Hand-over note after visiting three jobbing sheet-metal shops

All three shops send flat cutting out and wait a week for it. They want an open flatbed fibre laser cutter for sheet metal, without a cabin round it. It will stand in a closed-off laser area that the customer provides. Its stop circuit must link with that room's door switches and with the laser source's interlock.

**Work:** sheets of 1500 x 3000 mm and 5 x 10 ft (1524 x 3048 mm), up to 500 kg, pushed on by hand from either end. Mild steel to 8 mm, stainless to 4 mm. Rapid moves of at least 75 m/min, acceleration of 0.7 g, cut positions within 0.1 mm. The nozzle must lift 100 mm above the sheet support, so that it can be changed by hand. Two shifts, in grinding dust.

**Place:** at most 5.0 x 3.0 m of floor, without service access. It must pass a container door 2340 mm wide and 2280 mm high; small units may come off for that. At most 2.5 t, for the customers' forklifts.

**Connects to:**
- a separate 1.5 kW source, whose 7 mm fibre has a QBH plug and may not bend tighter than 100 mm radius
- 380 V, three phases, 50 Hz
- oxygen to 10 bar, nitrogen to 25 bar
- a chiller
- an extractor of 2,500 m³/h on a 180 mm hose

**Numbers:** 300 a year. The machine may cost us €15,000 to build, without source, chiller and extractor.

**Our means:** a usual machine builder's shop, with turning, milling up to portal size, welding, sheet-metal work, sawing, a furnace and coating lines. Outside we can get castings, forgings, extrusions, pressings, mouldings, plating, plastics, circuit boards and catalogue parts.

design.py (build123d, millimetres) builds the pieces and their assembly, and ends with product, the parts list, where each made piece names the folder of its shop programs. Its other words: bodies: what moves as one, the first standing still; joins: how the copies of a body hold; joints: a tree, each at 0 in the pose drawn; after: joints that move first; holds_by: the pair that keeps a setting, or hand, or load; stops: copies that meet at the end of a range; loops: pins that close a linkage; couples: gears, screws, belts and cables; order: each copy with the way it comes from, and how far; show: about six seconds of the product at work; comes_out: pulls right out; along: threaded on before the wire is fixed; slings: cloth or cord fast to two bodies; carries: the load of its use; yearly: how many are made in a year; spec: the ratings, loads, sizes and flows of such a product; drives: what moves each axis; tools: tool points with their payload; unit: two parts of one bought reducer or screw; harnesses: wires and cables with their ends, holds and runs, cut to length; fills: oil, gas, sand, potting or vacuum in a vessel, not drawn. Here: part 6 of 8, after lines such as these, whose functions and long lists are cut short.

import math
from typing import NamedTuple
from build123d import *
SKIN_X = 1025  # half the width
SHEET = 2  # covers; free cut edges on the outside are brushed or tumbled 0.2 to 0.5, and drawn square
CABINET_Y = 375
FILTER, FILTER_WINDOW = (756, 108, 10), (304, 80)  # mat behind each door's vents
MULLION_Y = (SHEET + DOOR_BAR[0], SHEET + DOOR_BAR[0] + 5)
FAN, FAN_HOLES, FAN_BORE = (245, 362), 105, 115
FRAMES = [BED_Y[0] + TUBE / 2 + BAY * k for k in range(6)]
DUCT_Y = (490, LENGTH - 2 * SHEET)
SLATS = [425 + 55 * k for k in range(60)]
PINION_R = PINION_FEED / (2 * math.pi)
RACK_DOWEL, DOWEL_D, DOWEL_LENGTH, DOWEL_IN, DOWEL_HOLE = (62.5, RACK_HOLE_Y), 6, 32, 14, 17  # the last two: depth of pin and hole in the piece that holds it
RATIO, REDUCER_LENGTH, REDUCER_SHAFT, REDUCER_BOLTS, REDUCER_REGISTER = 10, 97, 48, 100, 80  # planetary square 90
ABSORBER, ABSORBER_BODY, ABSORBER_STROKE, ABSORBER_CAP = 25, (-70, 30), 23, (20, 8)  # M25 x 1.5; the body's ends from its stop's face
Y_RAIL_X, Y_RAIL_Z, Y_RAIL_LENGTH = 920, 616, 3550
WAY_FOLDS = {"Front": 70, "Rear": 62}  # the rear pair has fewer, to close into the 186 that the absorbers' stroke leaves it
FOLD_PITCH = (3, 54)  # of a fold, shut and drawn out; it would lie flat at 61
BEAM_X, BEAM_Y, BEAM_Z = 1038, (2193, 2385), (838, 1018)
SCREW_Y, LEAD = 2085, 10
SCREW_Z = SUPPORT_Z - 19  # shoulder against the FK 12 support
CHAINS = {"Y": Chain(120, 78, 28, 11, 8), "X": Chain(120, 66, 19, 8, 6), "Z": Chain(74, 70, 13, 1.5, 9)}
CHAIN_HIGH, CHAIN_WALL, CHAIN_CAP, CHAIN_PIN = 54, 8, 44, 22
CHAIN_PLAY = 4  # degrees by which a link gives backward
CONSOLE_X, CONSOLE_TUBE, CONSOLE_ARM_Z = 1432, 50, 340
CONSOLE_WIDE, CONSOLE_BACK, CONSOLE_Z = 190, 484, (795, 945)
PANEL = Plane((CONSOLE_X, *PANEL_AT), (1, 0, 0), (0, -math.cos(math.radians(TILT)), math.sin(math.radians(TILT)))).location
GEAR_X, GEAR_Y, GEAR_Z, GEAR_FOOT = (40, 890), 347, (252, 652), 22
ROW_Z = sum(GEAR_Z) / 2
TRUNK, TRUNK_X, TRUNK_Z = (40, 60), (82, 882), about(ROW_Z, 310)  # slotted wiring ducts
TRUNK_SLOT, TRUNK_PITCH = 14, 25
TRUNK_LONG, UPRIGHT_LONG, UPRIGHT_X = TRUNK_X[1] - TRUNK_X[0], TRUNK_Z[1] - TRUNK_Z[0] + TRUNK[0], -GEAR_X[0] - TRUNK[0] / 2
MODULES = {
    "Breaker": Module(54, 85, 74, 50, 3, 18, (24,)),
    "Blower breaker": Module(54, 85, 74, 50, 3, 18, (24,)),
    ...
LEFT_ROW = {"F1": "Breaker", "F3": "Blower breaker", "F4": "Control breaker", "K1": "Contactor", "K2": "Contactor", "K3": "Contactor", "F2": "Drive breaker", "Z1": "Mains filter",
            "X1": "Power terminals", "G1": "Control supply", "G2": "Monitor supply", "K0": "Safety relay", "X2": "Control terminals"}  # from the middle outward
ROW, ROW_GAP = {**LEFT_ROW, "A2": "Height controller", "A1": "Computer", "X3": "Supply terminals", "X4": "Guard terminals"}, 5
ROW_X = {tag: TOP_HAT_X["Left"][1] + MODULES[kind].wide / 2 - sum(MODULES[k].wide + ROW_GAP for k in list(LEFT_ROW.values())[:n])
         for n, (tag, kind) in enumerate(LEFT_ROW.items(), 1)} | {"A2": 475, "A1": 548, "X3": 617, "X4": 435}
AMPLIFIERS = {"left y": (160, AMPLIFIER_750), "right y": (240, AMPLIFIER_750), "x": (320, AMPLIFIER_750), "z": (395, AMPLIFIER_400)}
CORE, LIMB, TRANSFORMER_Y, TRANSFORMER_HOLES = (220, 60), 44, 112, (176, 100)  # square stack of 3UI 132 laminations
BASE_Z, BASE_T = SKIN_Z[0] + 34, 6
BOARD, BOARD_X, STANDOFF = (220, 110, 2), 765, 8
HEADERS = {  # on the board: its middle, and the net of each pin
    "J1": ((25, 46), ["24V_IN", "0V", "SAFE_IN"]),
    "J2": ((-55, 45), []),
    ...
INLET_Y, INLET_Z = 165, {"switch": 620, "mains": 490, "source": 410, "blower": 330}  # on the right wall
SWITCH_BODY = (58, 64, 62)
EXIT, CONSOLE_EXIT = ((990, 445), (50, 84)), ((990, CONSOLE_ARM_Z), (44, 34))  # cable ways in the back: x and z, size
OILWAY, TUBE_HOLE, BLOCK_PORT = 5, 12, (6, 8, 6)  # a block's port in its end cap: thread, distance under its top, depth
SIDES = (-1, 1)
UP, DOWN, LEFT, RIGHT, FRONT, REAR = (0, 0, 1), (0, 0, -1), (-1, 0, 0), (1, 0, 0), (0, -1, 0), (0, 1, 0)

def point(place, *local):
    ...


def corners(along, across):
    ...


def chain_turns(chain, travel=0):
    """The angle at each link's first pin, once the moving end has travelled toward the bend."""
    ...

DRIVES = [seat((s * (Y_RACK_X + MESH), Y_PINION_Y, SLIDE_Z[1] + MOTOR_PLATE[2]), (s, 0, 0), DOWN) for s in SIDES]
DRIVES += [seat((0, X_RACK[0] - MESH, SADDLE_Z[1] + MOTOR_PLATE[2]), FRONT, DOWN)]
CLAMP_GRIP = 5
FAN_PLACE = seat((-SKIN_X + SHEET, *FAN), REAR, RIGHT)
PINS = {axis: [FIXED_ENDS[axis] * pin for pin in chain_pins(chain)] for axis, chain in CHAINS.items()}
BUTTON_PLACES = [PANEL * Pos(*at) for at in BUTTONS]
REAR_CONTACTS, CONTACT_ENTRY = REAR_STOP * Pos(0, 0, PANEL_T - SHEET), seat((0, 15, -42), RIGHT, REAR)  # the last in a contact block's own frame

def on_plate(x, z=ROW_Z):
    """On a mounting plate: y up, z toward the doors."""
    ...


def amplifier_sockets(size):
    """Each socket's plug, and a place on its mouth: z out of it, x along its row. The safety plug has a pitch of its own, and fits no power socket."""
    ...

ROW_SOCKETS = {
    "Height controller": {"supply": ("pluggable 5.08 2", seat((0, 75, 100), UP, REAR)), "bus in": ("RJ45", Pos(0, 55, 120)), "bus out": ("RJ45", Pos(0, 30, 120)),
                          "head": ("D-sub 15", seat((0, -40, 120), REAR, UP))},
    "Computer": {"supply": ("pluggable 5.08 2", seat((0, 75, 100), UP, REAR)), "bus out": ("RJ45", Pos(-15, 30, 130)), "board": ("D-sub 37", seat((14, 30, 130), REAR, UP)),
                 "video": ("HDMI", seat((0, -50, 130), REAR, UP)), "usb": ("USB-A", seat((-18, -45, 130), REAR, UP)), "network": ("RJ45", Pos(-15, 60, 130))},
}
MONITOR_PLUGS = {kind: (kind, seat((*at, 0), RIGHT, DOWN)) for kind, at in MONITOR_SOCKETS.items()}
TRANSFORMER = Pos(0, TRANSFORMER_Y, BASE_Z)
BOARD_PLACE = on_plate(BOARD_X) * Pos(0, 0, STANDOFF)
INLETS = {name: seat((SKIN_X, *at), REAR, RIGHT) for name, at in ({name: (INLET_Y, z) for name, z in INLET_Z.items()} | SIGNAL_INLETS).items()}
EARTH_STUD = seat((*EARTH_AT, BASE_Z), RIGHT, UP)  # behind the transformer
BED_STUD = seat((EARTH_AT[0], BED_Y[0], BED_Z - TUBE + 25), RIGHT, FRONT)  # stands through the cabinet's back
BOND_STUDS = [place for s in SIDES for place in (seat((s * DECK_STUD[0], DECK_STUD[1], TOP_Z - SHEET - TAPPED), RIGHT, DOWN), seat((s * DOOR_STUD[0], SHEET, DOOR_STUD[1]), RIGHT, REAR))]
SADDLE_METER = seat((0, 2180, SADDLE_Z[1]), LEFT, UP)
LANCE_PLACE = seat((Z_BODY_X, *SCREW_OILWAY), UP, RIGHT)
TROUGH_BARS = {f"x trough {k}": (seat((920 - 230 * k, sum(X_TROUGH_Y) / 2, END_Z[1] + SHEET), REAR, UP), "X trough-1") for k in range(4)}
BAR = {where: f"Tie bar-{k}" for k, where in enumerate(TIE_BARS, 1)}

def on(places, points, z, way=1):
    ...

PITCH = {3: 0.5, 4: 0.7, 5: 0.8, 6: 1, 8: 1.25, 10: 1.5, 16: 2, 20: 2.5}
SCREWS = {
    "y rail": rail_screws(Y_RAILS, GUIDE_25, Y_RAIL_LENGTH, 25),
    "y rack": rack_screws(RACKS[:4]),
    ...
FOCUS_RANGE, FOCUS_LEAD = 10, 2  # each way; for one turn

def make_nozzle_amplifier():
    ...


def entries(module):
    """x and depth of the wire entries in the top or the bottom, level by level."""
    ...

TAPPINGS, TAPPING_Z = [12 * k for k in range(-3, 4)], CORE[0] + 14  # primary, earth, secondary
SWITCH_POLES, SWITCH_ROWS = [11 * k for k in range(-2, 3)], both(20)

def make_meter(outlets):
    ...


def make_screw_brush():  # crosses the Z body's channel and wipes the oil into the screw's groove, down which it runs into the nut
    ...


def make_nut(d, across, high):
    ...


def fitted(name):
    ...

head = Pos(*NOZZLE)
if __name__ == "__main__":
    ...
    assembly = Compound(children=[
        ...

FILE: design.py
        LANCE_PLACE * make_screw_brush(),  # Screw brush-1
        SADDLE_METER * make_meter(8),  # X oil meter-1
        head * make_nozzle_amplifier(),  # Nozzle amplifier-1
        Pos(0, SCREW_Y, SCREW_Z + 31) * make_nut(12, 17, 5),  # Screw lock nut-1
        *fitted("Button screw M3x6"),  # Button screw M3x6
        *fitted("Button screw M4x6"),  # Button screw M4x6
        *fitted("Button screw M4x8"),  # Button screw M4x8
        *fitted("Button screw M4x10"),  # Button screw M4x10
        *fitted("Button screw M4x12"),  # Button screw M4x12
        *fitted("Button screw M4x16"),  # Button screw M4x16
        *fitted("Button screw M4x20"),  # Button screw M4x20
        *fitted("Button screw M5x8"),  # Button screw M5x8
        *fitted("Button screw M5x10"),  # Button screw M5x10
        *fitted("Button screw M5x12"),  # Button screw M5x12
        *fitted("Cap screw M4x8"),  # Cap screw M4x8
        *fitted("Cap screw M4x12"),  # Cap screw M4x12
        *fitted("Cap screw M4x20"),  # Cap screw M4x20
        *fitted("Cap screw M5x12"),  # Cap screw M5x12
        *fitted("Cap screw M5x16"),  # Cap screw M5x16
        *fitted("Cap screw M5x20"),  # Cap screw M5x20
        *fitted("Cap screw M6x10"),  # Cap screw M6x10
        *fitted("Cap screw M6x12"),  # Cap screw M6x12
        *fitted("Cap screw M6x16"),  # Cap screw M6x16
        *fitted("Cap screw M6x20"),  # Cap screw M6x20
        *fitted("Cap screw M6x25"),  # Cap screw M6x25
        *fitted("Cap screw M6x30"),  # Cap screw M6x30
        *fitted("Cap screw M8x16"),  # Cap screw M8x16
        *fitted("Cap screw M8x20"),  # Cap screw M8x20
        *fitted("Cap screw M8x25"),  # Cap screw M8x25
        *fitted("Cap screw M8x30"),  # Cap screw M8x30
        *fitted("Cap screw M8x40"),  # Cap screw M8x40
        *fitted("Cap screw M10x35"),  # Cap screw M10x35
        *fitted("Flange screw M4x8"),  # Flange screw M4x8
        *fitted("Flange screw M8x16"),  # Flange screw M8x16
        *fitted("Flange screw M8x30"),  # Flange screw M8x30
        *fitted("Flange screw M10x35"),  # Flange screw M10x35
    ])


# ---- Bill of pieces
LIGHT, GREY, DARK, WHITE = "#c4c5c8 paint", "#85868c paint", "#232325 paint", "#ededee paint"
STEEL, THIN_STEEL, ALUMINIUM = "mild steel S235", "steel DC01", "aluminium 6061-T6"


def made(material, finish, *names):
    return {name: {"folder": name.lower().replace(" ", "_"), "material": material, "finish": finish} for name in names}


def bought(name, material, finish, grams=None, **more):
    return {"bought": name, "material": material, "finish": finish, **({"grams": grams} if grams else {}), **more}


def threads(d, places, start, end, male=False, pitch=None):
    return [{"male": male, "d": d, "pitch": pitch or PITCH[d], "from": [x, y, start], "to": [x, y, end]} for x, y in places]


def port_threads(size, male, *spans):
    return [thread for span in spans for thread in threads(size[0], [(0, 0)], *span, male, size[1])]


def seat_threads(d, seats, grip=CLAMP_GRIP, long=12):
    return [{"male": False, "d": d, "pitch": PITCH[d], "from": point(place, 0, 0, -grip), "to": point(place, 0, 0, -grip - long)} for place in seats]


def guide_set(axis, guide, size, length, grams_a_metre, block_grams, port=False):
    name, end, high = f"profile rail and carriage {size}, standard, {length} long", guide.block[0] / 2, guide.top - BLOCK_PORT[1]
    oil = [{"male": False, "d": BLOCK_PORT[0], "pitch": 0.75, "from": [end, 0, high], "to": [end - BLOCK_PORT[2], 0, high]}] * port
    return {f"{axis} rail": bought(name, "bearing steel", "ground steel", round(grams_a_metre * length / 1000)),
            f"{axis} block": bought(name, "bearing steel", "ground steel", block_grams, threads=threads(guide.screw, corners(*guide.holes), guide.top, guide.top - guide.deep) + oil)}


def chain_set(axis, travel, link_grams):
    chain = CHAINS[axis]
    name = f"closed drag chain with snap-open lids, {CHAIN_HIGH - 2 * CHAIN_WALL} x {chain.wide - 2 * CHAIN_WALL} inside, pitch {chain.pitch}, {chain.links} links, travel {travel}"
    return {f"{axis} chain link": bought(name, "pa6 glass filled", "#38383b plastic", link_grams),
            f"{axis} chain pin": bought(name, "pa6", "#d9b91c plastic", 12),
            **{f"{axis} chain {end} end": bought(name, "pa6 glass filled", "#38383b plastic", 80) for end in ("fixed", "moving")}}


def named(piece, count, first=1):
    return [f"{piece}-{k}" for k in range(first, first + count)]


def screws_of(joint):
    screws, earlier = SCREWS[joint], list(SCREWS)[:list(SCREWS).index(joint)]
    return named(screws.name, len(screws.seats), 1 + sum(len(SCREWS[j].seats) for j in earlier if SCREWS[j].name == screws.name))


def put(names, way=UP, travel=100):
    return {"put": [names] if isinstance(names, str) else list(names), "from": way, "travel": travel}


def lead_in(names, *moves):
    return {"put": [names] if isinstance(names, str) else list(names), "path": moves}


def screw_in(*joints, side=0):
    """A step for each way in which these joints' screws go in; side: only the left or the right ones."""
    steps = []
    for joint in joints:
        seats = [(name, way) for name, (p, way) in zip(screws_of(joint), SCREWS[joint].seats) if side * p[0] >= 0]
        steps += [put([name for name, w in seats if w == way], way, SCREWS[joint].length + 22) for way in dict.fromkeys(w for _, w in seats)]
    return steps


def screw_by(joint, *paths):
    """Screws that are brought in round a corner: a path for each, or for each equal share of them."""
    names = screws_of(joint)
    share = len(names) // len(paths)
    return [lead_in(names[k * share:(k + 1) * share], *path) for k, path in enumerate(paths)]


def group(name, first, *steps):
    return {"group": name, "steps": [{"put": [first] if isinstance(first, str) else first}, *steps]}


def welds(pieces, onto):
    """Each piece to its own partner, or all to one."""
    pieces = [pieces] if isinstance(pieces, str) else pieces
    onto = [onto] if isinstance(onto, str) else onto
    return [[piece, onto[k * len(onto) // len(pieces)], "weld"] for k, piece in enumerate(pieces)]


def in_steps(steps):
    return [name for step in steps for name in (in_steps(step["steps"]) if "group" in step else step["put"]) if name[0] != "@"]


SILLS, GIRDERS, LEGS, POSTS = named("Sill", 2), named("Girder", 2), named("Leg", 8), ["Left front post-1", *named("Post", 5), "Right front post-1", *named("Post", 5, 6)]
UPPER_TUBES, LOWER_TUBES = ["Front cross tube-1", *named("Upper cross tube", 5)], [*named("Lower cross tube", 5), "Rear cross tube-1"]
HANDS = [(1, "Left", -1, LEFT), (2, "Right", 1, RIGHT)]
HEAD = ["Head body-1", "Window drawer-1", *named("Protective window", 2), *named("Lens", 2), "Ceramic ring-1", "Ring nut-1", "Nozzle-1", "Fibre plug-1", "Nozzle amplifier-1",
        "Lens carrier-1", "Focus motor-1", "Focus screw-1", "Lens cell-1", *named("Centring screw", 2), "Centring plunger-1", "Window ring-1", "Window seal-1"]
HEAD_UNIT = "autofocus fibre laser cutting head 3 kW, QBH, collimator 100, focus 150 by stepper motor and lead screw, capacitive nozzle"
RACK_SET = "helical rack and pinion set, module 2, 24 teeth, hardened and ground"
REDUCER = f"planetary servo gearbox 90, ratio {RATIO}, 100 N m, input to 6000 rpm, slit input hub 19"
SERVO = "AC servo motor 80 flange, plain shaft, 230 V 0.75 kW, 3000 rpm, 6000 at most, rotor 1.6 kg cm2, batteryless multi-turn absolute encoder"
Z_SERVO = "AC servo motor 60 flange, plain shaft, 230 V 0.4 kW, 3000 rpm, 24 V brake"
BALL_SCREW, SUPPORT = "ball screw and nut 16 x 10, thread 308 long, 10.8 kN", "flanged screw support bearing FK12, pilot 36, collars 20"
BALL_UNIT, FAN_UNIT, LATCH_UNIT = "flanged ball transfer unit 30, solid steel housing, 250 kg", "axial fan with shaded-pole motor, 120 x 120 x 38, 230 V 20 W", "flat cabinet latch 100 x 32 with key lock, cam and detent"
BUTTON, STOP = "push button 22 mm, momentary, flush, 1 NO, 24 V 2 A", "emergency stop button 22 mm, 30 mm head, 2 NC, 24 V 2 A"
Y_WAY_COVER = "set of flame-resistant bellows way covers 210 x 70 with stiffeners: " + " and ".join(f"{n} folds, {n * FOLD_PITCH[0]} to {n * FOLD_PITCH[1]} long" for n in WAY_FOLDS.values())
X_WAY_COVER = "flame-resistant bellows way cover 295 x 290, 34 folds with stiffeners and shoes, 110 to 1700 long"
DISPLAY, FAN_FILTER = "monitor 21.5 inch, VESA 100, 12 V 25 W", "finger guard with filter mat for a 120 fan"
ISOLATOR = "lockable main switch, four poles and earth terminal, 400 V 32 A, with detent, mounts in a 22 hole"
GAS_VALVE = "pilot-operated solenoid cartridge valve 2/2, size 08, side to nose, spring closed, FKM seals, 40 bar, cleaned for oxygen, 24 V 14 W"
OIL_PUMP = "electric lubrication pump with 2 litre tank and level switch, 15 bar, 24 V 25 W"
SHOCK_ABSORBER = f"self-compensating hydraulic shock absorber M{ABSORBER} x 1.5 with lock nut, stroke {ABSORBER_STROKE}, 210 J"
SWITCHGEAR = {  # as sold, colour, grams
    "Breaker": ("miniature circuit breaker, 3 poles, K10, 400 V", "light grey plastic", 330),
    "Blower breaker": ("motor-protective circuit breaker, 3 poles, 400 V, 6.3 to 9 A, class 10, temperature-compensated", "light grey plastic", 340),
    "Drive breaker": ("miniature circuit breaker, 3 poles, K8, 400 V", "light grey plastic", 330),
    "Control breaker": ("miniature circuit breaker, 2 poles, C6, 230 V", "light grey plastic", 220),
    "Contactor": ("contactor, 3 poles, 400 V 18 A, mirror contact, coil 24 V DC", "dark grey plastic", 490),
    "Mains filter": ("three-phase mains filter for DIN rail, 230 V 16 A", "aluminium", 700),
    "Power terminals": ("strip of 28 terminal blocks 4 mm2, bridged in fours, with earth blocks and end stops", "grey plastic", 330),
    "Control supply": ("DIN rail power supply 230 V to 24 V 6.5 A, short-circuit proof", "aluminium", 600),
    "Monitor supply": ("DIN rail power supply 230 V to 12 V 3.3 A, short-circuit proof", "grey plastic", 300),
    "Safety relay": ("two-channel safety relay, 3 NO instant and 2 NO delayed 0.5 s, monitored reset, 24 V", "yellow plastic", 190),
    "Control terminals": ("strip of 8 terminal blocks 4 mm2, bridged in fours, the last an earth block, with end stops", "grey plastic", 100),
    "Supply terminals": ("strip of 8 terminal blocks 4 mm2, bridged in fours, with end stops", "grey plastic", 100),
    "Guard terminals": ("strip of 3 two-level terminal blocks 4 mm2, the second and third with plug-in bridges, with end stops", "grey plastic", 70),
    "Height controller": ("capacitive height and focus controller for DIN rail, EtherCAT, 24 V 30 W", "black paint", 600),
    "Computer": ("fanless DIN rail control computer with EtherCAT, LAN, USB, digital I/O and HDMI, 24 V 30 W", "black paint", 1300),
}

# ---- Order of assembly, module by module
BED_STEPS = [
    {"put": named("Floor pad", 8)},
    group("bed", named("Foot plate", 8), put(LEGS), put(SILLS), put(LOWER_TUBES, UP, 150),
          put(named("Tray runner", 8), DOWN, 130), put("Tray stop-1", LEFT),
          put(POSTS), put(GIRDERS), put(named("Hopper side", 2), UP, 600), put(UPPER_TUBES, UP, 150), put(named("Girder cap", 2), REAR),
          put(named("Rail pad", 2)), put(named("Rack pad", 2)), put(named("Y stop", 4)),
          *[put([f"Plinth rail-{k}", f"Panel rail-{k}"], way) for k, _, _, way in HANDS],
          put([*named("Trough arm", 3), "Cable tray-1", BAR["post"], BAR["girder"]], RIGHT), put([*named("Lifting boss", 2), *named("Rear lifting boss", 2), *named("Y flag", 2)]), put("Pump plate-1", UP, 200), put("Earth stud-6", FRONT),
          put("Duct saddle-1", REAR, 150),
          lead_in(named("Hopper plate", 8)[::2], (0, 20, 0), (0, 0, 600)), lead_in(named("Hopper plate", 8)[1::2], (0, -20, 0), (0, 0, 600)),
          group("duct", "Fume duct-1", put("Duct cap-1", FRONT)), put("@duct", REAR, DUCT_Y[1] - DUCT_Y[0]), put(named("Duct roof", 4), UP, 400),
          put(named("Comb", 3)), put(named("Table side", 2), UP, 150), put(["Table front-1", "Table rear-1"], UP, 200), put(named("Deck arm", 5), FRONT), put("Lid bar-1"),
          put([*named("Slag roof", 6), *named("Front slag plate", 2), *named("Rear slag plate", 2), *named("Inner bellows track", 2)], UP, 150)),
    put("@bed"),
    *[step for k, _, s, _ in HANDS for step in (put(named("Lock nut", 4, 4 * k - 3), (s, 0, 0)), lead_in(named("Levelling bolt", 4, 4 * k - 3), (0, 0, 30), (100 * s, 0, 0)))],
    put(named("Y rail", 2)), *screw_in("y rail"), put(["Rack-1", "Rack-3"]), put(["Rack-2", "Rack-4"]), *screw_in("y rack"), put(named("Dowel", 4)),
    group("pump", ["Oil pump-1", "Oil tank-1"], *screw_in("tank")), put("@pump", UP, 400), *screw_by("pump", [(0, -140, 0), (0, 0, 300)]),
]


def absorbers(*numbers):
    return [f"Absorber {part}-{k}" for k in numbers for part in ("body", "rod")]


def drive_steps(k):
    away, aside = Plane(DRIVES[k - 1]).x_dir, Plane(DRIVES[k - 1]).y_dir
    return [
        group(f"drive {k}", f"Motor plate-{k}", put([f"Reducer case-{k}", f"Reducer shaft-{k}", f"Reducer input-{k}"]),
              *screw_by(f"reducer {k}", *[[(0, 0, 20), tuple(aside * far)] for far in (60, -60)]),
              put([f"Servo case-{k}", f"Servo shaft-{k}"]), put(screws_of(f"hub {k}"), tuple(away), 70), *screw_in(f"motor {k}"), put(f"Pinion-{k}", DOWN), *screw_in(f"pinion {k}")),
        lead_in(f"@drive {k}", tuple(away * 5), (0, 0, 100)), *screw_in(f"drive {k}"),
    ]


def chain_group(axis):
    """A chain comes made up to length, with both its ends."""
    return group(f"{axis} chain", [f"{axis} chain fixed end-1", f"{axis} chain moving end-1", *[name for part in ("link", "pin") for name in named(f"{axis} chain {part}", CHAINS[axis].links)]])


GANTRY_STEPS = [
    *[lead_in([f"Y block-{k}", f"Y block-{k + 2}"], (0, way * (Y_RAIL_LENGTH / 2 - 100), 0), (0, 0, 100)) for k, way in enumerate(SIDES, 1)],
    *[group(f"{hand} slide", f"{hand} slide plate-1", put([f"Y oil meter-{k}", f"Rack brush-{k}", *named("Y striker", 2, 2 * k - 1)], DOWN), *screw_in("y meter", "striker", side=s)) for k, hand, s, _ in HANDS],
    put(["@Left slide", "@Right slide"]), *screw_in("y block"), put(named("Axis sensor", 3)), put(named("Sensor nut", 3)),
    group("right skirt", "Skirt-2", put("Tow arm-1", RIGHT)), put(["Skirt-1", "@right skirt"]), *screw_in("skirt"),
    put(named("Riser", 2)), lead_in("Dowel-6", (0, 0, DOWEL_LENGTH + 8), (0, 45, 0)), *screw_in("riser"),
    put("Beam-1"), lead_in("Dowel-7", (0, 0, -DOWEL_LENGTH - 8), (0, 45, 0)), *screw_in("beam", side=1), *screw_in("beam", side=-1),
    *drive_steps(1), *drive_steps(2),
    put("X rail-1"), put("X rail-2", FRONT), *screw_in("x rail"), put("Rack-5"), *screw_in("x rack"), put("Dowel-5"),
    put([*named("X stop", 2), *named("Flag", 2)]), *screw_in("x stop", "x flag"), put(absorbers(5), RIGHT), put(absorbers(6), LEFT),
]
SADDLE_STEPS = [
    *[group(f"x block {k}", f"X block-{k}", put(f"Oil elbow-{k}", RIGHT if k % 2 else LEFT)) for k in range(1, 5)],
    *[put([f"@x block {k}", f"@x block {k + 2}"], way, BEAM_X + 20) for k, _, _, way in HANDS],
    put("Saddle front-1", FRONT), *screw_in("x front block"), put("Saddle top-1"), *screw_in("x top block", "saddle"), *drive_steps(3),
    put([*named("Axis sensor", 3, 4), "X oil meter-1"]), put(named("Sensor nut", 3, 4)), *screw_in("x meter"),
    put("Z body-1", FRONT), *screw_in("z body", "z body foot"), put(named("Z rail", 2), FRONT), *screw_in("z rail"),
    put("Z buffer-1", UP, 350),
    # The bearing is pressed on by its inner ring at the bench, with the screw's drive end on the anvil; the nut housing's bore passes over it
    group("screw with bearing", ["Ball screw-1", "Ball nut-1"], put(["Bearing outer ring-1", "Bearing inner ring-1"], DOWN, 30), put("Circlip-1", DOWN, 30)),
    group("z screw", "Z motor bracket-1", lead_in(["Support housing-1", "Support inner-1"], (0, 0, 22), (0, -100, 0)), *screw_in("support"), put("Z buffer-2", DOWN),
          put("@screw with bearing", DOWN), put("Nut housing-1", DOWN, 250), *screw_in("ball nut"), put("Screw lock nut-1"), put("Coupling-1")),
    put("@z screw", UP, 350), put("Screw brush-1", RIGHT), *screw_in("z bracket"), put(["Z servo case-1", "Z servo shaft-1"]), *screw_in("z motor"), put(screws_of("coupling"), FRONT, 70),
    lead_in("Bearing cap-1", (0, 0, -30), (0, -150, 0)), *screw_in("bearing cap"),
]
Z_STEPS = [
    put(["Z block-2", "Z block-4"], DOWN, 210), put(["Z block-1", "Z block-3"], DOWN, 110),
    put("Z slide-1", FRONT), *screw_in("z block", "nut housing"), put(["Chain mast-1", "Flag-3"], FRONT), *screw_in("mast", "z flag"), put(HEAD, FRONT), *screw_in("head"),
]
CHEEK_STEPS = [group("left cheek", "Cheek-1", put(["Sensor bracket-1", "X striker-1"], RIGHT), put(named("Axis sensor", 2, 7), REAR), put(named("Sensor nut", 2, 7), REAR)),
               group("right cheek", "Cheek-2", put("X striker-2", LEFT)), put("@left cheek", LEFT), put("@right cheek", RIGHT), *screw_in("cheek"), put("Rack guard-1", REAR), *screw_in("rack guard")]

CABINET_STEPS = [
    put(absorbers(1, 3), REAR), put(absorbers(2, 4), FRONT),
    group("deck", "Cabinet deck-1", put(["Earth stud-2", "Earth stud-4"], DOWN)),
    group("floor", "Cabinet floor-1", put(named("Clinch nut", 6, 5))),
    group("cabinet", "Cabinet shell-1", put(named("Door bar", 2), REAR, 400), put("Mullion-1", REAR, 400), put(BAR["cabinet"], LEFT), put("@floor", DOWN),
          put([*named("Stay lug", 2), "Transformer base-1", "Cable ladder-1"], REAR, 400), put("Cabinet back-1", REAR), put("Earth stud-1", UP, 500),
          put("@deck"), put(["Cabinet grommet-1", "Console grommet-1"], REAR, 20)),
    put("@cabinet", FRONT, CABINET_Y), *screw_by("cabinet", *[[(0, -30, 0), (-100 * s, 0, 0), (0, -CABINET_Y, 0)] for s in SIDES]),
    lead_in("Nut M6-1", (0, 0, 100), (-100, 0, 0), (0, -300, 0)),
    lead_in(["Fan frame-1", "Fan rotor-1"], (200, 0, 0), (0, -CABINET_Y, 0)), put(["Fan guard-1", "Fan mat-1"], LEFT), *screw_in("fan"), put(named("Nut M4", 4), RIGHT, 15),
    group("right panel", "Right side panel-1", put("Outer bellows track-2"), put(["Access frame-1", *named("Clinch nut", 4)], LEFT)), group("left panel", "Left side panel-1", put("Outer bellows track-1")),
    put("@left panel", LEFT), put("@right panel", RIGHT, 250), *screw_in("side panel"), put("Side grommet-1", RIGHT, 20),
    group("console", "Console flange-1", put("Console arm-1", RIGHT), put("Console collar-1", RIGHT, 450), put("Console post-1"), put("Console box-1"), put("Nut strip-7"), put("Console panel-1", FRONT),
          put("Keyboard tray-1"), put("Tray divider-1"), put("Arm grommet-1", FRONT, 20), put("Post grommet-1", UP, 20)),
    put("@console", RIGHT), put(screws_of("console"), RIGHT, 200),
    group("y trough", "Y trough-1", put([BAR["y trough"], *named("Clinch stud", 3)]), put("Chain pad-1", DOWN)), lead_in("@y trough", (0, 0, 20), (200, 0, 0)), put(named("Nut M6", 3, 7), DOWN),
    chain_group("Y"), lead_in("@Y chain", (0, 0, 70), (200, 0, 0)), *screw_in("y chain fixed"),
    put([*named("Front bellows", 2), *named("Rear bellows", 2), *named("Y bellows flange", 8)]), *screw_in("y bellows rear"),
    *screw_by("y bellows front", *[[(0, -30, 0), (-150 * s, 0, -100), (0, -CABINET_Y, 0)] for s in SIDES]),
]
ON_RAIL = {tag: f"{kind}-{list(ROW.values())[:n].count(kind)}" for n, (tag, kind) in enumerate(ROW.items(), 1)}
SERVO_DRIVES = dict(zip(AMPLIFIERS, [*named("Servo drive", 3), "Z servo drive-1"]))
GEAR_STEPS = [
    put(["Isolator front-1", "Isolator knob-1", "Mains gland-1", "Source socket-1", "Interlock socket-1", "Network socket-1", "Blower socket-1"], RIGHT, 40),
    lead_in(["Isolator body-1", *named("Nut M25", 2), *named("Nut M16", 2), "Nut M22-1"], (-200, 0, 0), (0, -CABINET_Y, 0)),
    group("left gear", "Left mounting plate-1", put(["Left DIN rail-1", *named("Wiring duct", 2), "Upright duct-1"], FRONT), *screw_in("left top hat"), put(screws_of("left trunk"), FRONT),
          put([ON_RAIL[tag] for tag in LEFT_ROW], FRONT)),
    group("right gear", "Right mounting plate-1", put(["Right DIN rail-1", *named("Wiring duct", 2, 3), *named("Standoff", 6)], FRONT), *screw_in("right top hat"), put(screws_of("right trunk"), FRONT),
          put([*SERVO_DRIVES.values(), "Height controller-1", "Computer-1", "Supply terminals-1", "Guard terminals-1", "Interface board-1"], FRONT), put(screws_of("amplifier"), FRONT, 200), *screw_in("board")),
    put(["@left gear", "@right gear"], FRONT, 400), put(screws_of("gear plate"), FRONT, 400),
    lead_in("Transformer-1", (0, 0, 12), (-300, 0, 0), (0, -300, 0)), *screw_by("transformer", *[[(0, 0, 20), (150 * s, 0, 0), (0, -300, 0)] for s in SIDES]),
    put(named("Door sensor", 2), FRONT), *[lead_in(f"Sensor nut-{8 + k}", (0, 60, 0), (100 * s, 0, 0), (0, -200, 0)) for k, _, s, _ in HANDS],
    lead_in(["Nut M6-2", "Nut M6-4"], (0, 0, -100), (0, -200, 0)), lead_in("Nut M6-6", (0, -200, 0), (-100, 0, 0), (0, -200, 0)),
    group("gas line", "Valve block-1", put("Port plug-1", REAR), *[put(name, FRONT) for name in ("Gas union-1", "Regulator-1", "Gas union-2", "Check valve-1", "Valve block-2", "Hose fitting-1")],
          put([*named("Gas valve", 2), *named("Valve seals", 2), *named("Valve plunger", 2), *named("Pressure switch", 2)]), put(["Hose fitting-2", "Inlet check valve-1"], RIGHT)),
    group("service panel", "Service panel-1", put(["@gas line", "Water union-1", "Flow switch-1"], LEFT), *screw_in("valve block"), put(named("Bulkhead nut", 2), RIGHT)),
    put("@service panel", RIGHT, 150), *screw_in("service panel"),
]
COVER_STEPS = [
    *screw_by("y bellows skirt", *[[(0, way, 0), (0, 0, 40), (0, -25 * way, 0)] for way in (8, -8)]),
    *[step for k, hand, s, _ in HANDS for step in (group(f"{hand} guard", f"{hand} seat guard-1", put(f"Hatch frame-{k}", (s, 0, 0))), lead_in(f"@{hand} guard", (0, 0, 32), (-300 * s, 0, 0)))],
    *screw_in("guard"),
    *[step for k, hand, _, way in HANDS for step in (put([f"Beam bellows-{k}", *named("X bellows flange", 2, 2 * k - 1)], way, BEAM_X), put(f"{hand} beam cap-1", way))], *screw_in("beam cap", "x bellows outer"),
    group("right cover", "Right end cover-1", put(["Cable box back-1", "Cable box front-1"], RIGHT, 150), put(BAR["box"], RIGHT, 150), put(BAR["cover"], FRONT),
          put("Nut strip-2", LEFT), put(named("Nut strip", 2, 3), UP, 250)),
    group("left cover", "Left end cover-1", put("Nut strip-1", RIGHT)),
    *screw_in("y chain moving"), put(["@left cover", "@right cover"], UP, 500), *screw_in("end cover"), put(named("Fascia", 2), FRONT),
    group("x trough", "X trough-1", put(BAR[where] for where in TROUGH_BARS), put("Chain pad-2", DOWN)), put("@x trough"), *screw_in("x trough"), put(named("Trough grommet", 2)),
]
HOOD_STEPS = [
    *screw_by("x bellows inner", *[[(-28 * s, 0, 0), *way] for s in SIDES for way in ([(0, -300, 0)], [(0, 30, 0), (0, 0, 300)])]),
    group("motor hood", "Motor hood-1", put("Chain tab-1"), put("Chain ledge-1", LEFT), put(BAR["hood"], LEFT), put(named("Nut strip", 2, 5), DOWN, 250)), put("@motor hood", UP, 600), *screw_in("hood"),
    chain_group("Z"), put("@Z chain", UP, 250), *screw_in("z chain fixed", "z chain moving"),
]
CLOSING_STEPS = [
    put("Z chain lid-1", REAR), put("Hood back-1", REAR, 250), *screw_in("hood back"),
    group("head hood", "Head hood-1", put("Hood front-1", FRONT), put("Hood window-1", REAR, 200)), put("@head hood", FRONT, 200), *screw_in("head hood"),
]
X_CHAIN_STEPS = [chain_group("X"), lead_in("@X chain", (-280, 0, 0), (0, 0, 400)),
                 *screw_by("x chain fixed", [(0, 0, 35), (250, 0, 0), (0, 0, 100)]), *screw_by("x chain moving", [(0, 0, 50), (100, 0, 0), (0, 200, 0)])]
BOX_STEPS = [put("Cable box-1", RIGHT, 260), *screw_in("cable box"),
             *[step for k, hand, s, _ in HANDS for step in (group(f"{hand} hatch", f"{hand} drive hatch-1", put(f"Motor pod-{k}", (-s, 0, 0))), put(f"@{hand} hatch", (-s, 0, 0), 200))], *screw_in("hatch")]
FACING = tuple(Plane(PANEL).z_dir)
CONSOLE_STEPS = [
    put(["Monitor-1", "Screen-1"], FACING), *screw_in("monitor"), put("Keyboard-1"),
    put("USB socket-1", RIGHT, 40), lead_in("Nut M22-2", (-40, 0, 0), (0, 100, 0)), put("Keyboard receiver-1", RIGHT, 30),
    put([*named("Button barrel", 2), *named("Button cap", 2), "Stop barrel-1", "Stop mushroom-1"], FACING, 40),
    lead_in([*named("Button contacts", 2), "Stop contacts-1"], tuple(Vector(FACING) * -20), (0, 10, 35), (0, 150, 0)),
]
LAST_STEPS = [
    group("rear cover", "Rear cover-1", put(named("Clinch nut", 4, 11)), put("Rear top-1"), put("Rear plinth-1", DOWN), *screw_in("rear plinth"),
          put(["Stop barrel-2", "Stop mushroom-2"], RIGHT, 40), put("Stop contacts-2", LEFT, 40)), put("@rear cover", REAR, 200),
    put([*named("Ball housing", 5, 11), *named("Transfer ball", 5, 11)]), *screw_in("ball rear"), *screw_by("rear floor", [(0, 0, 30), (0, -300, 0), (0, 0, 500)]),
    lead_in("Access cover-1", (12, 0, 0), (0, 0, 55), (0, 1200, 0), (300, 0, 0)), *screw_in("access cover"),  # with the gantry parked at the rear, it lifts straight out
    put("Left plinth-1", LEFT), put("Right plinth-1", RIGHT), *screw_in("side plinth"),
    lead_in("Upright duct lid-1", (0, -100, 0), (-200, 0, 0), (0, -300, 0)), put(["Wiring duct lid-2", "Wiring duct lid-4"], FRONT, CABINET_Y),
    *[lead_in(f"Wiring duct lid-{2 * k - 1}", (0, -60, 0), (55 * s, 0, 0), (0, -187, 0), (-55 * s, 0, 0), (0, -100, 0)) for k, _, s, _ in HANDS],
    *[group(f"{hand} door", f"{hand} door-1", put([f"Stay track-{k}", f"Filter pocket-{k}", f"Earth stud-{2 * k + 1}"], REAR), put(f"Nut M6-{2 * k + 1}", REAR),
            put(f"Stay spring washer-{2 * k}", REAR), put(f"Door stay-{k}", REAR), put(f"Stay screw-{2 * k}", DOWN), lead_in(f"Filter mat-{k}", (0, 0, FILTER[1] + 90), (0, 100, 0))) for k, hand, _, _ in HANDS],
    put(named("Door washer", 4), FRONT), put(["Stay spring washer-1", "Stay spring washer-3"]), put("@Right door", FRONT), put(["Door pivot-3", "Stay screw-3"], DOWN, 45), put("Door pivot-4", UP, 60),
    put(["Latch body-1", "Latch handle-1"], FRONT), *[lead_in(name, (0, 20, 0), (-300, 0, 0), (0, -100, 0)) for name in ("Latch cam-1", *screws_of("latch cam"))],
    {**lead_in("@Left door", (-15, 0, 0), (0, -100, 0)), "turn": {"at": [16, MULLION_Y[0], 0], "axis": UP, "angle": 3}},  # hooked behind the right door
    put(["Door pivot-1", "Stay screw-1"], DOWN, 45), put("Door pivot-2", UP, 60), put("Front plinth-1", FRONT, 400), *screw_in("front plinth"),
    put("Apron-1"), put([*named("Ball housing", 10), *named("Transfer ball", 10)]), *screw_in("ball front"),
    put("Console cover-1", REAR), *screw_in("console cover"),
    *[step for k in range(1, 5) for step in (group(f"tray {k}", f"Scrap tray-{k}", put(f"Tray handle-{k}", LEFT)), put(f"@tray {k}", LEFT, 2 * SKIN_X))],
    put("Lid-1"),
]
SLAT_STEPS = [put(named("Slat", len(SLATS)), UP, 70)]

TURNING = {
    **{f"{axis} pinion": [f"Pinion-{k}", f"Reducer shaft-{k}", *screws_of(f"pinion {k}")] for k, axis in enumerate(("left y", "right y", "x"), 1)},
    **{f"{axis} rotor": [f"Servo shaft-{k}", f"Reducer input-{k}", *screws_of(f"hub {k}")] for k, axis in enumerate(("left y", "right y", "x"), 1)},
    "z screw": ["Ball screw-1", "Support inner-1", "Bearing inner ring-1", "Circlip-1", "Screw lock nut-1", "Coupling-1", "Z servo shaft-1", *screws_of("coupling")],
    "focus screw": ["Focus screw-1"],
}
# Each bellows with its two flanges, and the bodies that these are screwed to
WAY_COVERS = [
    *[(f"Front bellows-{k}", (f"Y bellows flange-{k}", "frame"), (f"Y bellows flange-{k + 2}", "gantry")) for k in (1, 2)],
    *[(f"Rear bellows-{k}", (f"Y bellows flange-{k + 6}", "frame"), (f"Y bellows flange-{k + 4}", "gantry")) for k in (1, 2)],
    *[(f"Beam bellows-{k}", (f"X bellows flange-{3 * k - 2}", "gantry"), (f"X bellows flange-{k + 1}", "carriage")) for k in (1, 2)],
]
CHAIN_BODIES = {"Y": ("frame", "gantry", -1), "X": ("gantry", "carriage", -1), "Z": ("carriage", "z slide", 1)}  # and the way of the axis that leads toward the bend
LINKS = {f"{axis} link {k}": [f"{axis} chain link-{k}", f"{axis} chain pin-{k}"] for axis, chain in CHAINS.items() for k in range(1, chain.links + 1)}
BODY_OF = {
    **dict.fromkeys(in_steps(GANTRY_STEPS + COVER_STEPS + X_CHAIN_STEPS + BOX_STEPS), "gantry"),
    **dict.fromkeys(in_steps(SADDLE_STEPS + CHEEK_STEPS + HOOD_STEPS + CLOSING_STEPS), "carriage"),
    **dict.fromkeys([*in_steps(Z_STEPS), "Ball nut-1", "Nut housing-1", *screws_of("ball nut")], "z slide"),
    **dict.fromkeys(["Lens carrier-1", "Lens-1"], "lens carrier"),
    **{name: body for body, names in {**TURNING, **LINKS}.items() for name in names},
    **{flange: body for _, _, (flange, body) in WAY_COVERS},
    **{name: CHAIN_BODIES[axis][1] for axis in CHAINS for name in (f"{axis} chain moving end-1", *screws_of(f"{axis.lower()} chain moving"))},
}
RACK_DRIVES = [(1, "left y", "gantry", "y axis", "Rack-2", -1), (2, "right y", "gantry", "y axis", "Rack-4", 1), (3, "x", "carriage", "x axis", "Rack-5", 1)]
# Half the gantry is 8 kg cm2 at a Y motor, 5 times its rotor; the carriage is 2.7 times. The motors cut at up to 1875 rpm and run 5310 at rapid.
# Their absolute encoders keep each side's place while the power is off, and the control squares the gantry from them.
SERVO_TORQUE = (1.35, 3.9)  # N m at 5310 rpm, lasting and peak; up to 3000 rpm it is 2.39 and 7.2
THRUST = RATIO * 0.97 * 1000 / PINION_R  # N for each N m of a 750 W servo
Z_THRUST = 2 * math.pi * 0.9 * 1000 / LEAD
FOCUS_THRUST = 2 * math.pi * 0.4 * 1000 / FOCUS_LEAD
PEAK = {"y axis": round(2 * SERVO_TORQUE[1] * THRUST), "x axis": round(SERVO_TORQUE[1] * THRUST), "z axis": round(3.8 * Z_THRUST)}
RAPID = 1417  # 85 m/min
PUSHED = {"reset button": ("Button barrel-1", "Button cap-1"), "start button": ("Button barrel-2", "Button cap-2"), "stop button": ("Stop barrel-1", "Stop mushroom-1"),
          "rear stop button": ("Stop barrel-2", "Stop mushroom-2")}
GASES = {"oxygen": 10, "nitrogen": 25}  # bar


def link_joints(axis):
    chain = CHAINS[axis]
    return [{"name": f"{axis} link {k + 1}", "type": "hinge", "on": f"{axis} link {k}" if k else CHAIN_BODIES[axis][0], "moves": f"{axis} link {k + 1}",
             "at": point(pin, 0, 0, 0), "axis": tuple(-Plane(pin).y_dir), "range": [-turn - CHAIN_PLAY, 180 / chain.bent - turn + 2 * CHAIN_PLAY], "limp": k > 0}
            for k, (pin, turn) in enumerate(zip(PINS[axis], chain_turns(chain)))]


def rolled(axis, at):
    """The axis at this place, with its chain rolled there. The first pin and the third from the end close the loop."""
    chain = CHAINS[axis]
    turns = zip(chain_turns(chain, CHAIN_BODIES[axis][2] * at), chain_turns(chain))
    return {f"{axis.lower()} axis": round(at, 2), **{f"{axis} link {k}": round(now - drawn, 3) for k, (now, drawn) in enumerate(turns, 1) if k not in (1, chain.links - 1)}}


def tool_path(*moves):
    steps, start = [], Vector()
    for *end, speed in moves:
        way, done = Vector(*end) - start, 0
        moving = [(axis, at, far) for axis, at, far in zip("XYZ", start, way) if far]
        entries = {round((2 * CHAINS[axis].pitch * CHAIN_BODIES[axis][2] * (k - CHAINS[axis].fixed) - at) / far, 6) for axis, at, far in moving for k in range(CHAINS[axis].links)}
        for part in sorted({1, *[e for e in entries if 0 < e < 1]}):
            move = {joint: value for axis, at, far in moving for joint, value in rolled(axis, at + part * far).items()}
            steps.append({"move": move, "seconds": round((part - done) * way.length / speed, 3), "steady": True})
            done = part
        start += way
    return steps


# ---- Wiring and hoses
# Mains, 380 V three-phase with PE, 11 A, fused at 25 A or less by the user: gland > main switch Q1 > breakers F1 and F3. N isn't needed; where there is one, it ends at Q1.
#   F1 (5 A) > transformer T1 (220 V, 8 A, star point earthed) > F2 > contactors K1 and K2 in series > filter Z1 > terminals X1 > four servo drives > motor cables.
#   F3, set to the motor's plate > contactor K3 > socket for a blower of up to 3 kW, 6 A.  F2 > F4 (220 V between two phases, 2 A) > X1 > the drives' logic, the fan, supplies G1 and G2.
# G1, 24 V 6.5 A > terminals X2, where 0V is earthed, and X3 > safety relay K0, computer A1, height controller A2, interface board (fuses: 3 A, and 2 A for SAFE).  G2, 12 V 3.3 A > monitor.
# Left and right door sensor > console stop button > rear stop button > terminals X4 > K0, on two channels; stop category 1, rearmed by the reset button.
#   The contacts of a light curtain, the room's door or further stop buttons take the place of the two bridges on X4.
#   At once, 23-24 and 33-34 open the source's two potential-free interlock loops, on a socket of their own; the source compares them.
#   At once, 13-14 drops SAFE: both gas valves shut, the blower stops, the Z brake closes, and the drives brake into their resistors (0.18 s and 130 from rapid).
#   After 0.5 s, 47-48 and 57-58 each drop one STO channel of all drives and one of K1 and K2.
# Board: limit and home sensors on J3 and J4; gas valves, regulator, pressure and flow switches and oil pump on J5; source on J6; Z brake on J7;
#   start button and K3 on J8. Encoders go to their drives, focus drive and nozzle amplifier to A2; EtherCAT runs A1 > A2 > drives.
# Jobs reach A1 by the LAN socket on the cabinet or the USB socket on the console, which also holds the keyboard's receiver.
# The console comes off for shipping: its wires part at a plug pair in the cabinet, its video and USB cables at A1.
REACH = {"Micro-Fit": 18, "ferrule": 5, "ring": 11, "pluggable": 10, "RJ45": 22, "D-sub": 34, "HDMI": 30, "USB-A": 26, "barrel": 24, "M12": 40, "M17": 52, "SMA": 14}  # from a socket to the free wire
TIE_EASE = 3  # a bundle of unlike lines stands this much higher in its tie
BOARD_PLUG = {"J1": 22, "J2": 45}  # likewise from the board's face, where it isn't 19


def swept(corners, radius):
    """Points along a way whose corners are rounded, and its length. Bends that share a short leg get tighter."""
    legs = [b - a for a, b in zip(corners, corners[1:])]
    turns = [0, *[math.radians(a.get_angle(b)) for a, b in zip(legs, legs[1:])], 0]
    fits = [leg.length / max(math.tan(a / 2) + math.tan(b / 2), 1e-6) for leg, a, b in zip(legs, turns, turns[1:])]
    points, length = [corners[0]], sum(leg.length for leg in legs)
    for k, (corner, turn) in enumerate(zip(corners[1:-1], turns[1:])):
        r, into, away = min(radius, *fits[k:k + 2]), legs[k].normalized(), legs[k + 1].normalized()
        cut = r * math.tan(turn / 2)
        length += r * turn - 2 * cut
        bend = [corner - into * cut, corner + (away - into).normalized() * (r / math.cos(turn / 2) - r), corner + away * cut] if turn > 0.01 else [corner]
        for p in bend:
            if min((p - points[-1]).length, (p - corners[-1]).length) > 3:
                points.append(p)
    return [[round(v, 1) for v in p] for p in points[1:]], round(length, 1)


class Harness(dict):
    """Ends, holds, runs and wires, gathered in the order in which the fitter lays them."""

    def __init__(self, name, after, radius, dressed=False):
        super().__init__(name=name, after=after, ends={}, holds={}, runs=[], wires=[], cables=[])
        self.radius, self.dressed, self.free = radius, dressed, {}

    def end(self, name, on, by, at, out, **more):
        self["ends"][name] = {**({"on": on} if on else {}), "by": by, "at": tuple(at), "out": tuple(out), **more}
        self.free[name] = Vector(at) + Vector(out) * REACH.get(by.split()[0], 0)
        return name

    def plug(self, name, on, kind, mouth, **more):
        return self.end(name, on, kind, mouth.position, Plane(mouth).z_dir, row=tuple(Plane(mouth).x_dir), **more, **({"keyed": "marker sleeve with the unit's tag"} if kind.startswith(("D-sub", "pluggable")) else {}))

    def header(self, ref):
        self["ends"][ref] = {"board": "Interface board-1", "ref": ref, "out": FRONT}
        self.free[ref] = Vector(point(BOARD_PLACE, *HEADERS[ref][0], BOARD[2] + BOARD_PLUG.get(ref, 19)))
        return ref

    def hold(self, at, along, **how):
        name = f"{'tie' if how else 'branch'} {len(self['holds']) + 1}"
        self["holds"][name] = {**how, "at": tuple(at), "along": tuple(along)}
        self.free[name] = Vector(at)
        return name

    def run(self, start, *way, radius=0, **how):
        """From an end or hold round these corners to the next one, which it returns."""
        points, length = swept([self.free[start], *map(Vector, way[:-1]), self.free[way[-1]]], radius or self.radius)
        self["runs"].append({"via": [start, length, *points, way[-1]], "dressed": self.dressed, **how})
        return way[-1]

    def offset(self, start, end, lead, **how):
        """An S-bend between two parallel holds."""
        return self.run(start, self.free[start] + Vector(lead), self.free[end] - Vector(lead), end, radius=120, **how)

    def straight(self, *stops, **how):
        return [self.run(a, b, **how) for a, b in zip(stops, stops[1:])][-1]

    def cable(self, kind, start, end, cores=(), **more):
        self["cables"].append({"kind": kind, "from": start, "to": end, **({"cores": [[net, str(a), str(b), *rest] for net, a, b, *rest in cores]} if cores else {}), **more})

    def wire(self, nets, start, start_pins, end, end_pins, size, amps):
        for net, a, b in zip(nets, start_pins, end_pins):
            self["wires"].append([net, f"{start}.{a}", f"{end}.{b}", size if "PE" != net != "N" else size.split("mm2")[0] + "mm2 " + COLOURS[net], amps * (net != "PE")])


COLOURS = {"N": "blue", "PE": "green-yellow", "+24V": "brown", "0V": "blue"}
CORES = ["white", "brown", "green", "yellow", "grey", "pink", "blue", "red"]  # DIN 47100
POWER_CORES = ["brown", "black", "grey", "blue", "green-yellow"]
SADDLE_BARE, DRIVES_FITTED, SIDES_OPEN = screws_of("x meter")[-1], screws_of("coupling")[-1], screws_of("fan")[-1]
CABINET_WIRED, GANTRY_WIRED = "Stop contacts-1", screws_of("x chain moving")[-1]


def one_to_one(nets, colours, amps):
    return [(net, k, k, colour, amps * (net != "PE")) for k, (net, colour) in enumerate(zip(nets, colours), 1)]


def phases(stage):
    return [f"{stage}L{k}" for k in (1, 2, 3)]


def rail_end(loom, name):
    """Ferrules in a unit on the rail, named by its tag, top or bottom, and perhaps a group of its entries."""
    tag, side, *part = name.split()
    module, way = MODULES[ROW[tag]], 1 if side == "top" else -1
    size = min(module.poles, 4)
    pins = entries(module)[size * (int(part[0]) - 1):][:size] if part else entries(module)
    pins = {str(k): point(on_plate(ROW_X[tag]), x, way * module.high / 2, deep) for k, (x, deep) in enumerate(pins, 1)}
    return loom.end(name, ON_RAIL[tag], "ferrule", sum(map(Vector, pins.values()), Vector()) / len(pins), (0, 0, way), row=RIGHT, pins=pins, after=ON_RAIL[tag])


def lay_in_ducts(loom, depth, drops, joins):
    """Ends on the rail's units for all wires so far; a drop from each through the nearest slot; and the trunk along the ducts."""
    lane, stops = GEAR_Y - depth, {z: [] for z in TRUNK_Z}

    def branch(x, z):
        stops[z].append(loom.hold((x, lane, z), RIGHT))
        return stops[z][-1]

    for name in dict.fromkeys(end.split(".")[0] for wire in loom["wires"] for end in wire[1:3]):
        if name not in loom["ends"]:
            drops.append(rail_end(loom, name))
    slots = [(s * (TRUNK_X[0] + TRUNK_PITCH * (k + 0.5)), z) for s in SIDES for k in range(TRUNK_LONG // TRUNK_PITCH) for z in TRUNK_Z]
    for name in drops:
        x, _, z = loom.free[name]
        way, duct = (1, TRUNK_Z[1]) if z > ROW_Z else (-1, TRUNK_Z[0])
        slot, _ = slots.pop(min(range(len(slots)), key=lambda k: math.dist(slots[k], (x, duct))))
        loom.run(name, loom.free[name] + Vector(loom["ends"][name]["out"]) * 24, (slot, lane, duct - 42 * way), (slot, lane, duct), branch(slot - math.copysign(loom.radius, slot), duct))
    for name, (*way, (x, z)) in joins.items():
        loom.run(name, *way, branch(x, z), cover="braid" if name in loom["holds"] else "sleeve", radius=36)
    low, top = (branch(UPRIGHT_X - loom.radius, z) for z in TRUNK_Z)
    for z in TRUNK_Z:  # the wrap between the plates ends here
        branch(TRUNK_X[0] + 10, z)
    loom.run(low, *[(UPRIGHT_X, lane, z) for z in TRUNK_Z], top, **{"in": "Upright duct-1"})
    for k, row in enumerate(stops.values(), 1):
        row.sort(key=lambda name: loom.free[name].X)
        for a, b in zip(row, row[1:]):
            left, right = loom.free[a].X, loom.free[b].X
            lying = {"in": f"Wiring duct-{k + 2 * (left > 0)}"} if right - left > 200 else {}
            loom.run(a, b, **({"cover": "spiral"} if abs(left + right) < 2 * TRUNK_X[0] else {"cover": "ties", **lying}))


def switch_end(loom, name, row):
    return loom.end(name, "Isolator body-1", "ferrule", point(INLETS["switch"], 0, SWITCH_ROWS[row], -SWITCH_BODY[2]), LEFT, row=REAR, pitch=SWITCH_POLES[3])


def mains_cable():
    loom, (x, y, z) = Harness("Mains", CABINET_WIRED, 55), point(INLETS["mains"], 0, 0, 20)
    gland = loom.run(loom.end("supply", None, "open", (x + 40, y, z), LEFT), loom.hold((x, y, z), LEFT, by="Mains gland-1"))
    loom.run(gland, (x - 175, y, z), (x - 175, y, INLET_Z["switch"] + SWITCH_ROWS[0]), switch_end(loom, "Q1 in", 0))
    loom.cable("5x4 cable", "supply", "Q1 in", one_to_one([*phases(""), "N", "PE"], POWER_CORES, 11))
    return loom


def power_wiring():
    loom, lane, (low, top), three = Harness("Power", CABINET_WIRED, 16, True), GEAR_Y - 20, TRUNK_Z, (1, 2, 3)
    poles = [point(INLETS["switch"], x, SWITCH_ROWS[1], -SWITCH_BODY[2]) for x in SWITCH_POLES]  # the fourth stays free
    loom.end("Q1 out", "Isolator body-1", "ferrule", poles[2], LEFT, row=REAR, pins={str(k): pole for k, pole in enumerate(poles, 1)})
    loom.end("T1", "Transformer-1", "ferrule", point(TRANSFORMER, 0, CORE[1] / 2, TAPPING_Z), REAR, row=RIGHT, pitch=TAPPINGS[4])
    loom.end("blower", "Blower socket-1", "screw", point(INLETS["blower"], 0, 0, -12), LEFT, row=REAR, pitch=5)
    loom.end("fan", "Fan frame-1", "lead", point(FAN_PLACE, FAN_BORE / 2 + 2, 0, 25), REAR, row=UP, pitch=3)
    loom.end("earth", "Earth stud-1", "ring M6", point(EARTH_STUD, 0, 0, 4), REAR, row=UP, after=screws_of("cabinet")[-1])
    loom.end("bed", "Earth stud-6", "ring M6", point(BED_STUD, 0, 0, 4), UP, row=FRONT)  # the height sensor measures against the bed
    drives = [loom.plug(f"{axis} drive", SERVO_DRIVES[axis], *drive_socket(axis, "mains")) for axis in AMPLIFIERS]
    # X1 has four terminals each for the drives' three phases at 220 V and the two control phases, then eight for PE
    loom.wire(phases(1), "Q1 out", three, "F1 top", three, "4 mm2 black", 11)
    loom.wire(phases(1), "F1 top", three, "F3 top", three, "4 mm2 black", 6)
    loom.wire(phases(4)[:2], "K1 top 1", three, "F4 top", three, "2.5 mm2 black", 2)  # ahead of the contactors
    for stage, (start, first, end, last, amps) in enumerate([("F1 bottom", 1, "T1", 1, 5), ("T1", 5, "F2 top", 1, 8), ("F2 bottom", 1, "K1 top 1", 1, 8), ("K1 bottom 1", 1, "K2 top 1", 1, 8),
                                                              ("K2 bottom 1", 1, "Z1 top", 1, 8), ("F3 bottom", 1, "K3 top 1", 1, 6), ("K3 bottom 1", 1, "blower", 1, 6)], 2):
        loom.wire(phases(stage), start, range(first, 8), end, range(last, 8), "2.5 mm2 black", amps)
    for k, net in enumerate(phases(9), 1):
        loom.wire([net], "Z1 bottom", [k], f"X1 bottom {k}", [1], "2.5 mm2 black", 8)
    for k, net in enumerate(("C1", "C2"), 1):
        loom.wire([net], "F4 bottom", [k], f"X1 bottom {k + 3}", [4], "1.5 mm2 red", 2)
    for n, drive in enumerate(drives, 1):
        for k, net in enumerate([*phases(9), "C1", "C2", "PE"], 1):
            loom.wire([net], f"X1 top {k}", [n], drive, [k], *(("0.75 mm2 red", 0.2) if net in ("C1", "C2") else ("1.5 mm2 black", 2.5)))
    for n, load in enumerate(("G1 bottom", "G2 bottom", "fan"), 1):
        for k, net in enumerate(("C1", "C2", "PE"), 1):
            loom.wire([net], f"X1 bottom {k + 3}", [n], load, [k], "0.75 mm2 red", 0.8)
    for terminal, pin, end, end_pin, size in (("top 7", 1, "Q1 out", 5, 4), ("top 7", 2, "T1", 4, 2.5), ("top 7", 3, "Z1 top", 4, 2.5), ("bottom 7", 1, "earth", 1, 4), ("bottom 7", 2, "blower", 4, 2.5),
                                              ("top 7", 4, "bed", 1, 4)):
        loom.wire(["PE"], f"X1 {terminal}", [pin], end, [end_pin], f"{size} mm2", 0)
    edge = TRUNK_X[1] + 28
    lay_in_ducts(loom, GEAR_Y - lane, drives, {
        "Q1 out": [(edge, INLET_Y, loom.free["Q1 out"].Z), (edge, lane, top), (TRUNK_X[1] - 20, top)],
        "blower": [(edge, INLET_Y, INLET_Z["blower"]), (edge, INLET_Y + 50, low - 14), (edge, lane, low - 14), (TRUNK_X[1], lane, low), (TRUNK_X[1] - 20, low)],
        "T1": [(0, lane - 70, loom.free["T1"].Z), (0, lane - 70, top), (0, lane, top), (-20, top)],
        "earth": [(0, lane, BASE_Z + 8), (0, lane, low), (-20, low)],
        "bed": [(0, loom.free["bed"].Y, top - 45), (0, lane + 14, top - 20), (0, lane + 14, top), (-30, top)],
        "fan": [(loom.free["fan"].X, lane, FAN[1]), (-edge - 30, lane, low), (10 - TRUNK_X[1], low)]})
    return loom


def earth_strap(k, hand):
    loom, (deck, leaf) = Harness(f"{hand} door earth", CABINET_WIRED, 30), BOND_STUDS[2 * k - 2:2 * k]
    loom.end("deck", f"Earth stud-{2 * k}", "ring M6", point(deck, 0, 0, 4), FRONT, row=DOWN)
    loom.end("door", f"Earth stud-{2 * k + 1}", "ring M6", point(leaf, 0, 0, 4), UP, row=REAR)
    start, end = loom.free["deck"], loom.free["door"]
    loom.run("deck", start + Vector(0, -40, 0), start + Vector(0, -40, -60), Vector(start.X, start.Y, end.Z + 90), end + Vector(0, 0, 45), "door")
    loom.wire(["PE"], "deck", [1], "door", [1], "4 mm2", 0)
    return loom


def drive_socket(axis, name):
    kind, mouth = amplifier_sockets(AMPLIFIERS[axis][1])[name]
    return kind, on_plate(AMPLIFIERS[axis][0]) * mouth


def row_socket(tag, name):
    kind, mouth = ROW_SOCKETS[ROW[tag]][name]
    return kind, on_plate(ROW_X[tag]) * mouth


CONTROL_LANE = GEAR_Y - 46
CONSOLE_PLUG = (925, CONTROL_LANE, CONSOLE_ARM_Z)
CONSOLE_WIRES = [  # pin by pin through the plug pair: net, its end and pin in the cabinet and in the console, mm2, amps
    ("DOOR_1", ("door 2", 2), ("stop", 1), 0.5, 0.05), ("STOP_1", ("X4 top", 1), ("stop", 2), 0.5, 0.05),
    ("DOOR_2", ("door 2", 4), ("stop", 3), 0.5, 0.05), ("STOP_2", ("X4 top", 4), ("stop", 4), 0.5, 0.05),
    ("RESET_3", ("K2 top 2", 3), ("reset", 1), 0.5, 0.05), ("RESET_4", ("K0 bottom", 2), ("reset", 2), 0.5, 0.05),
    ("+24V", ("J8", 1), ("start", 1), 0.5, 0.05), ("START", ("J8", 2), ("start", 2), 0.5, 0.05),
    ("+12V", ("G2 top", 1), ("barrel", 1), 0.75, 2), ("12V_RETURN", ("G2 top", 3), ("barrel", 2), 0.75, 2),
]


def control_wire(loom, net, start, a, end, b, size, amps):
    loom.wire([net], start, [a], end, [b], f"{size} mm2 {'white' if net in ('0V', '12V_RETURN') else 'blue'}", amps)


def console_wiring():
    """From the plug pair out of the cabinet's back, along the arm and up the post."""
    loom, (x, z), y, back = Harness("Console", CABINET_WIRED, 12, True), CONSOLE_EXIT[0], FRAMES[0], -Plane(PANEL).z_dir
    plug = loom.end("cabinet", None, "Micro-Fit 2x5", CONSOLE_PLUG, RIGHT, row=REAR, mates="Control.console")
    box = loom.hold((CONSOLE_X + 12, y, CONSOLE_Z[0] + SHEET), UP, by="glue", on="Console box-1")
    loom.run(plug, (x - 6, CONTROL_LANE, z), (x - 6, y + 12, z), (CONSOLE_X + 12, y, z), box, cover="braid", radius=36, dressed=False)
    for name, piece, place in zip(("reset", "start", "stop"), [*named("Button contacts", 2), "Stop contacts-1"], BUTTON_PLACES):
        loom.plug(name, piece, "ferrule", place * CONTACT_ENTRY, pitch=7)
        loom.run(box, (CONSOLE_X + 12, y, CONSOLE_Z[0] + 25), point(place, 0, 56, -72), point(place, 0, 56, -42), name)
    loom.plug("barrel", "Monitor-1", "barrel", PANEL * MONITOR_PLUGS["barrel"][1])
    loom.run(box, (CONSOLE_X + 12, y, CONSOLE_Z[0] + 25), loom.free["barrel"] + back * 40, "barrel")
    for pin, (net, _, end, size, amps) in enumerate(CONSOLE_WIRES, 1):
        control_wire(loom, net, plug, pin, *end, size, amps)
    return loom
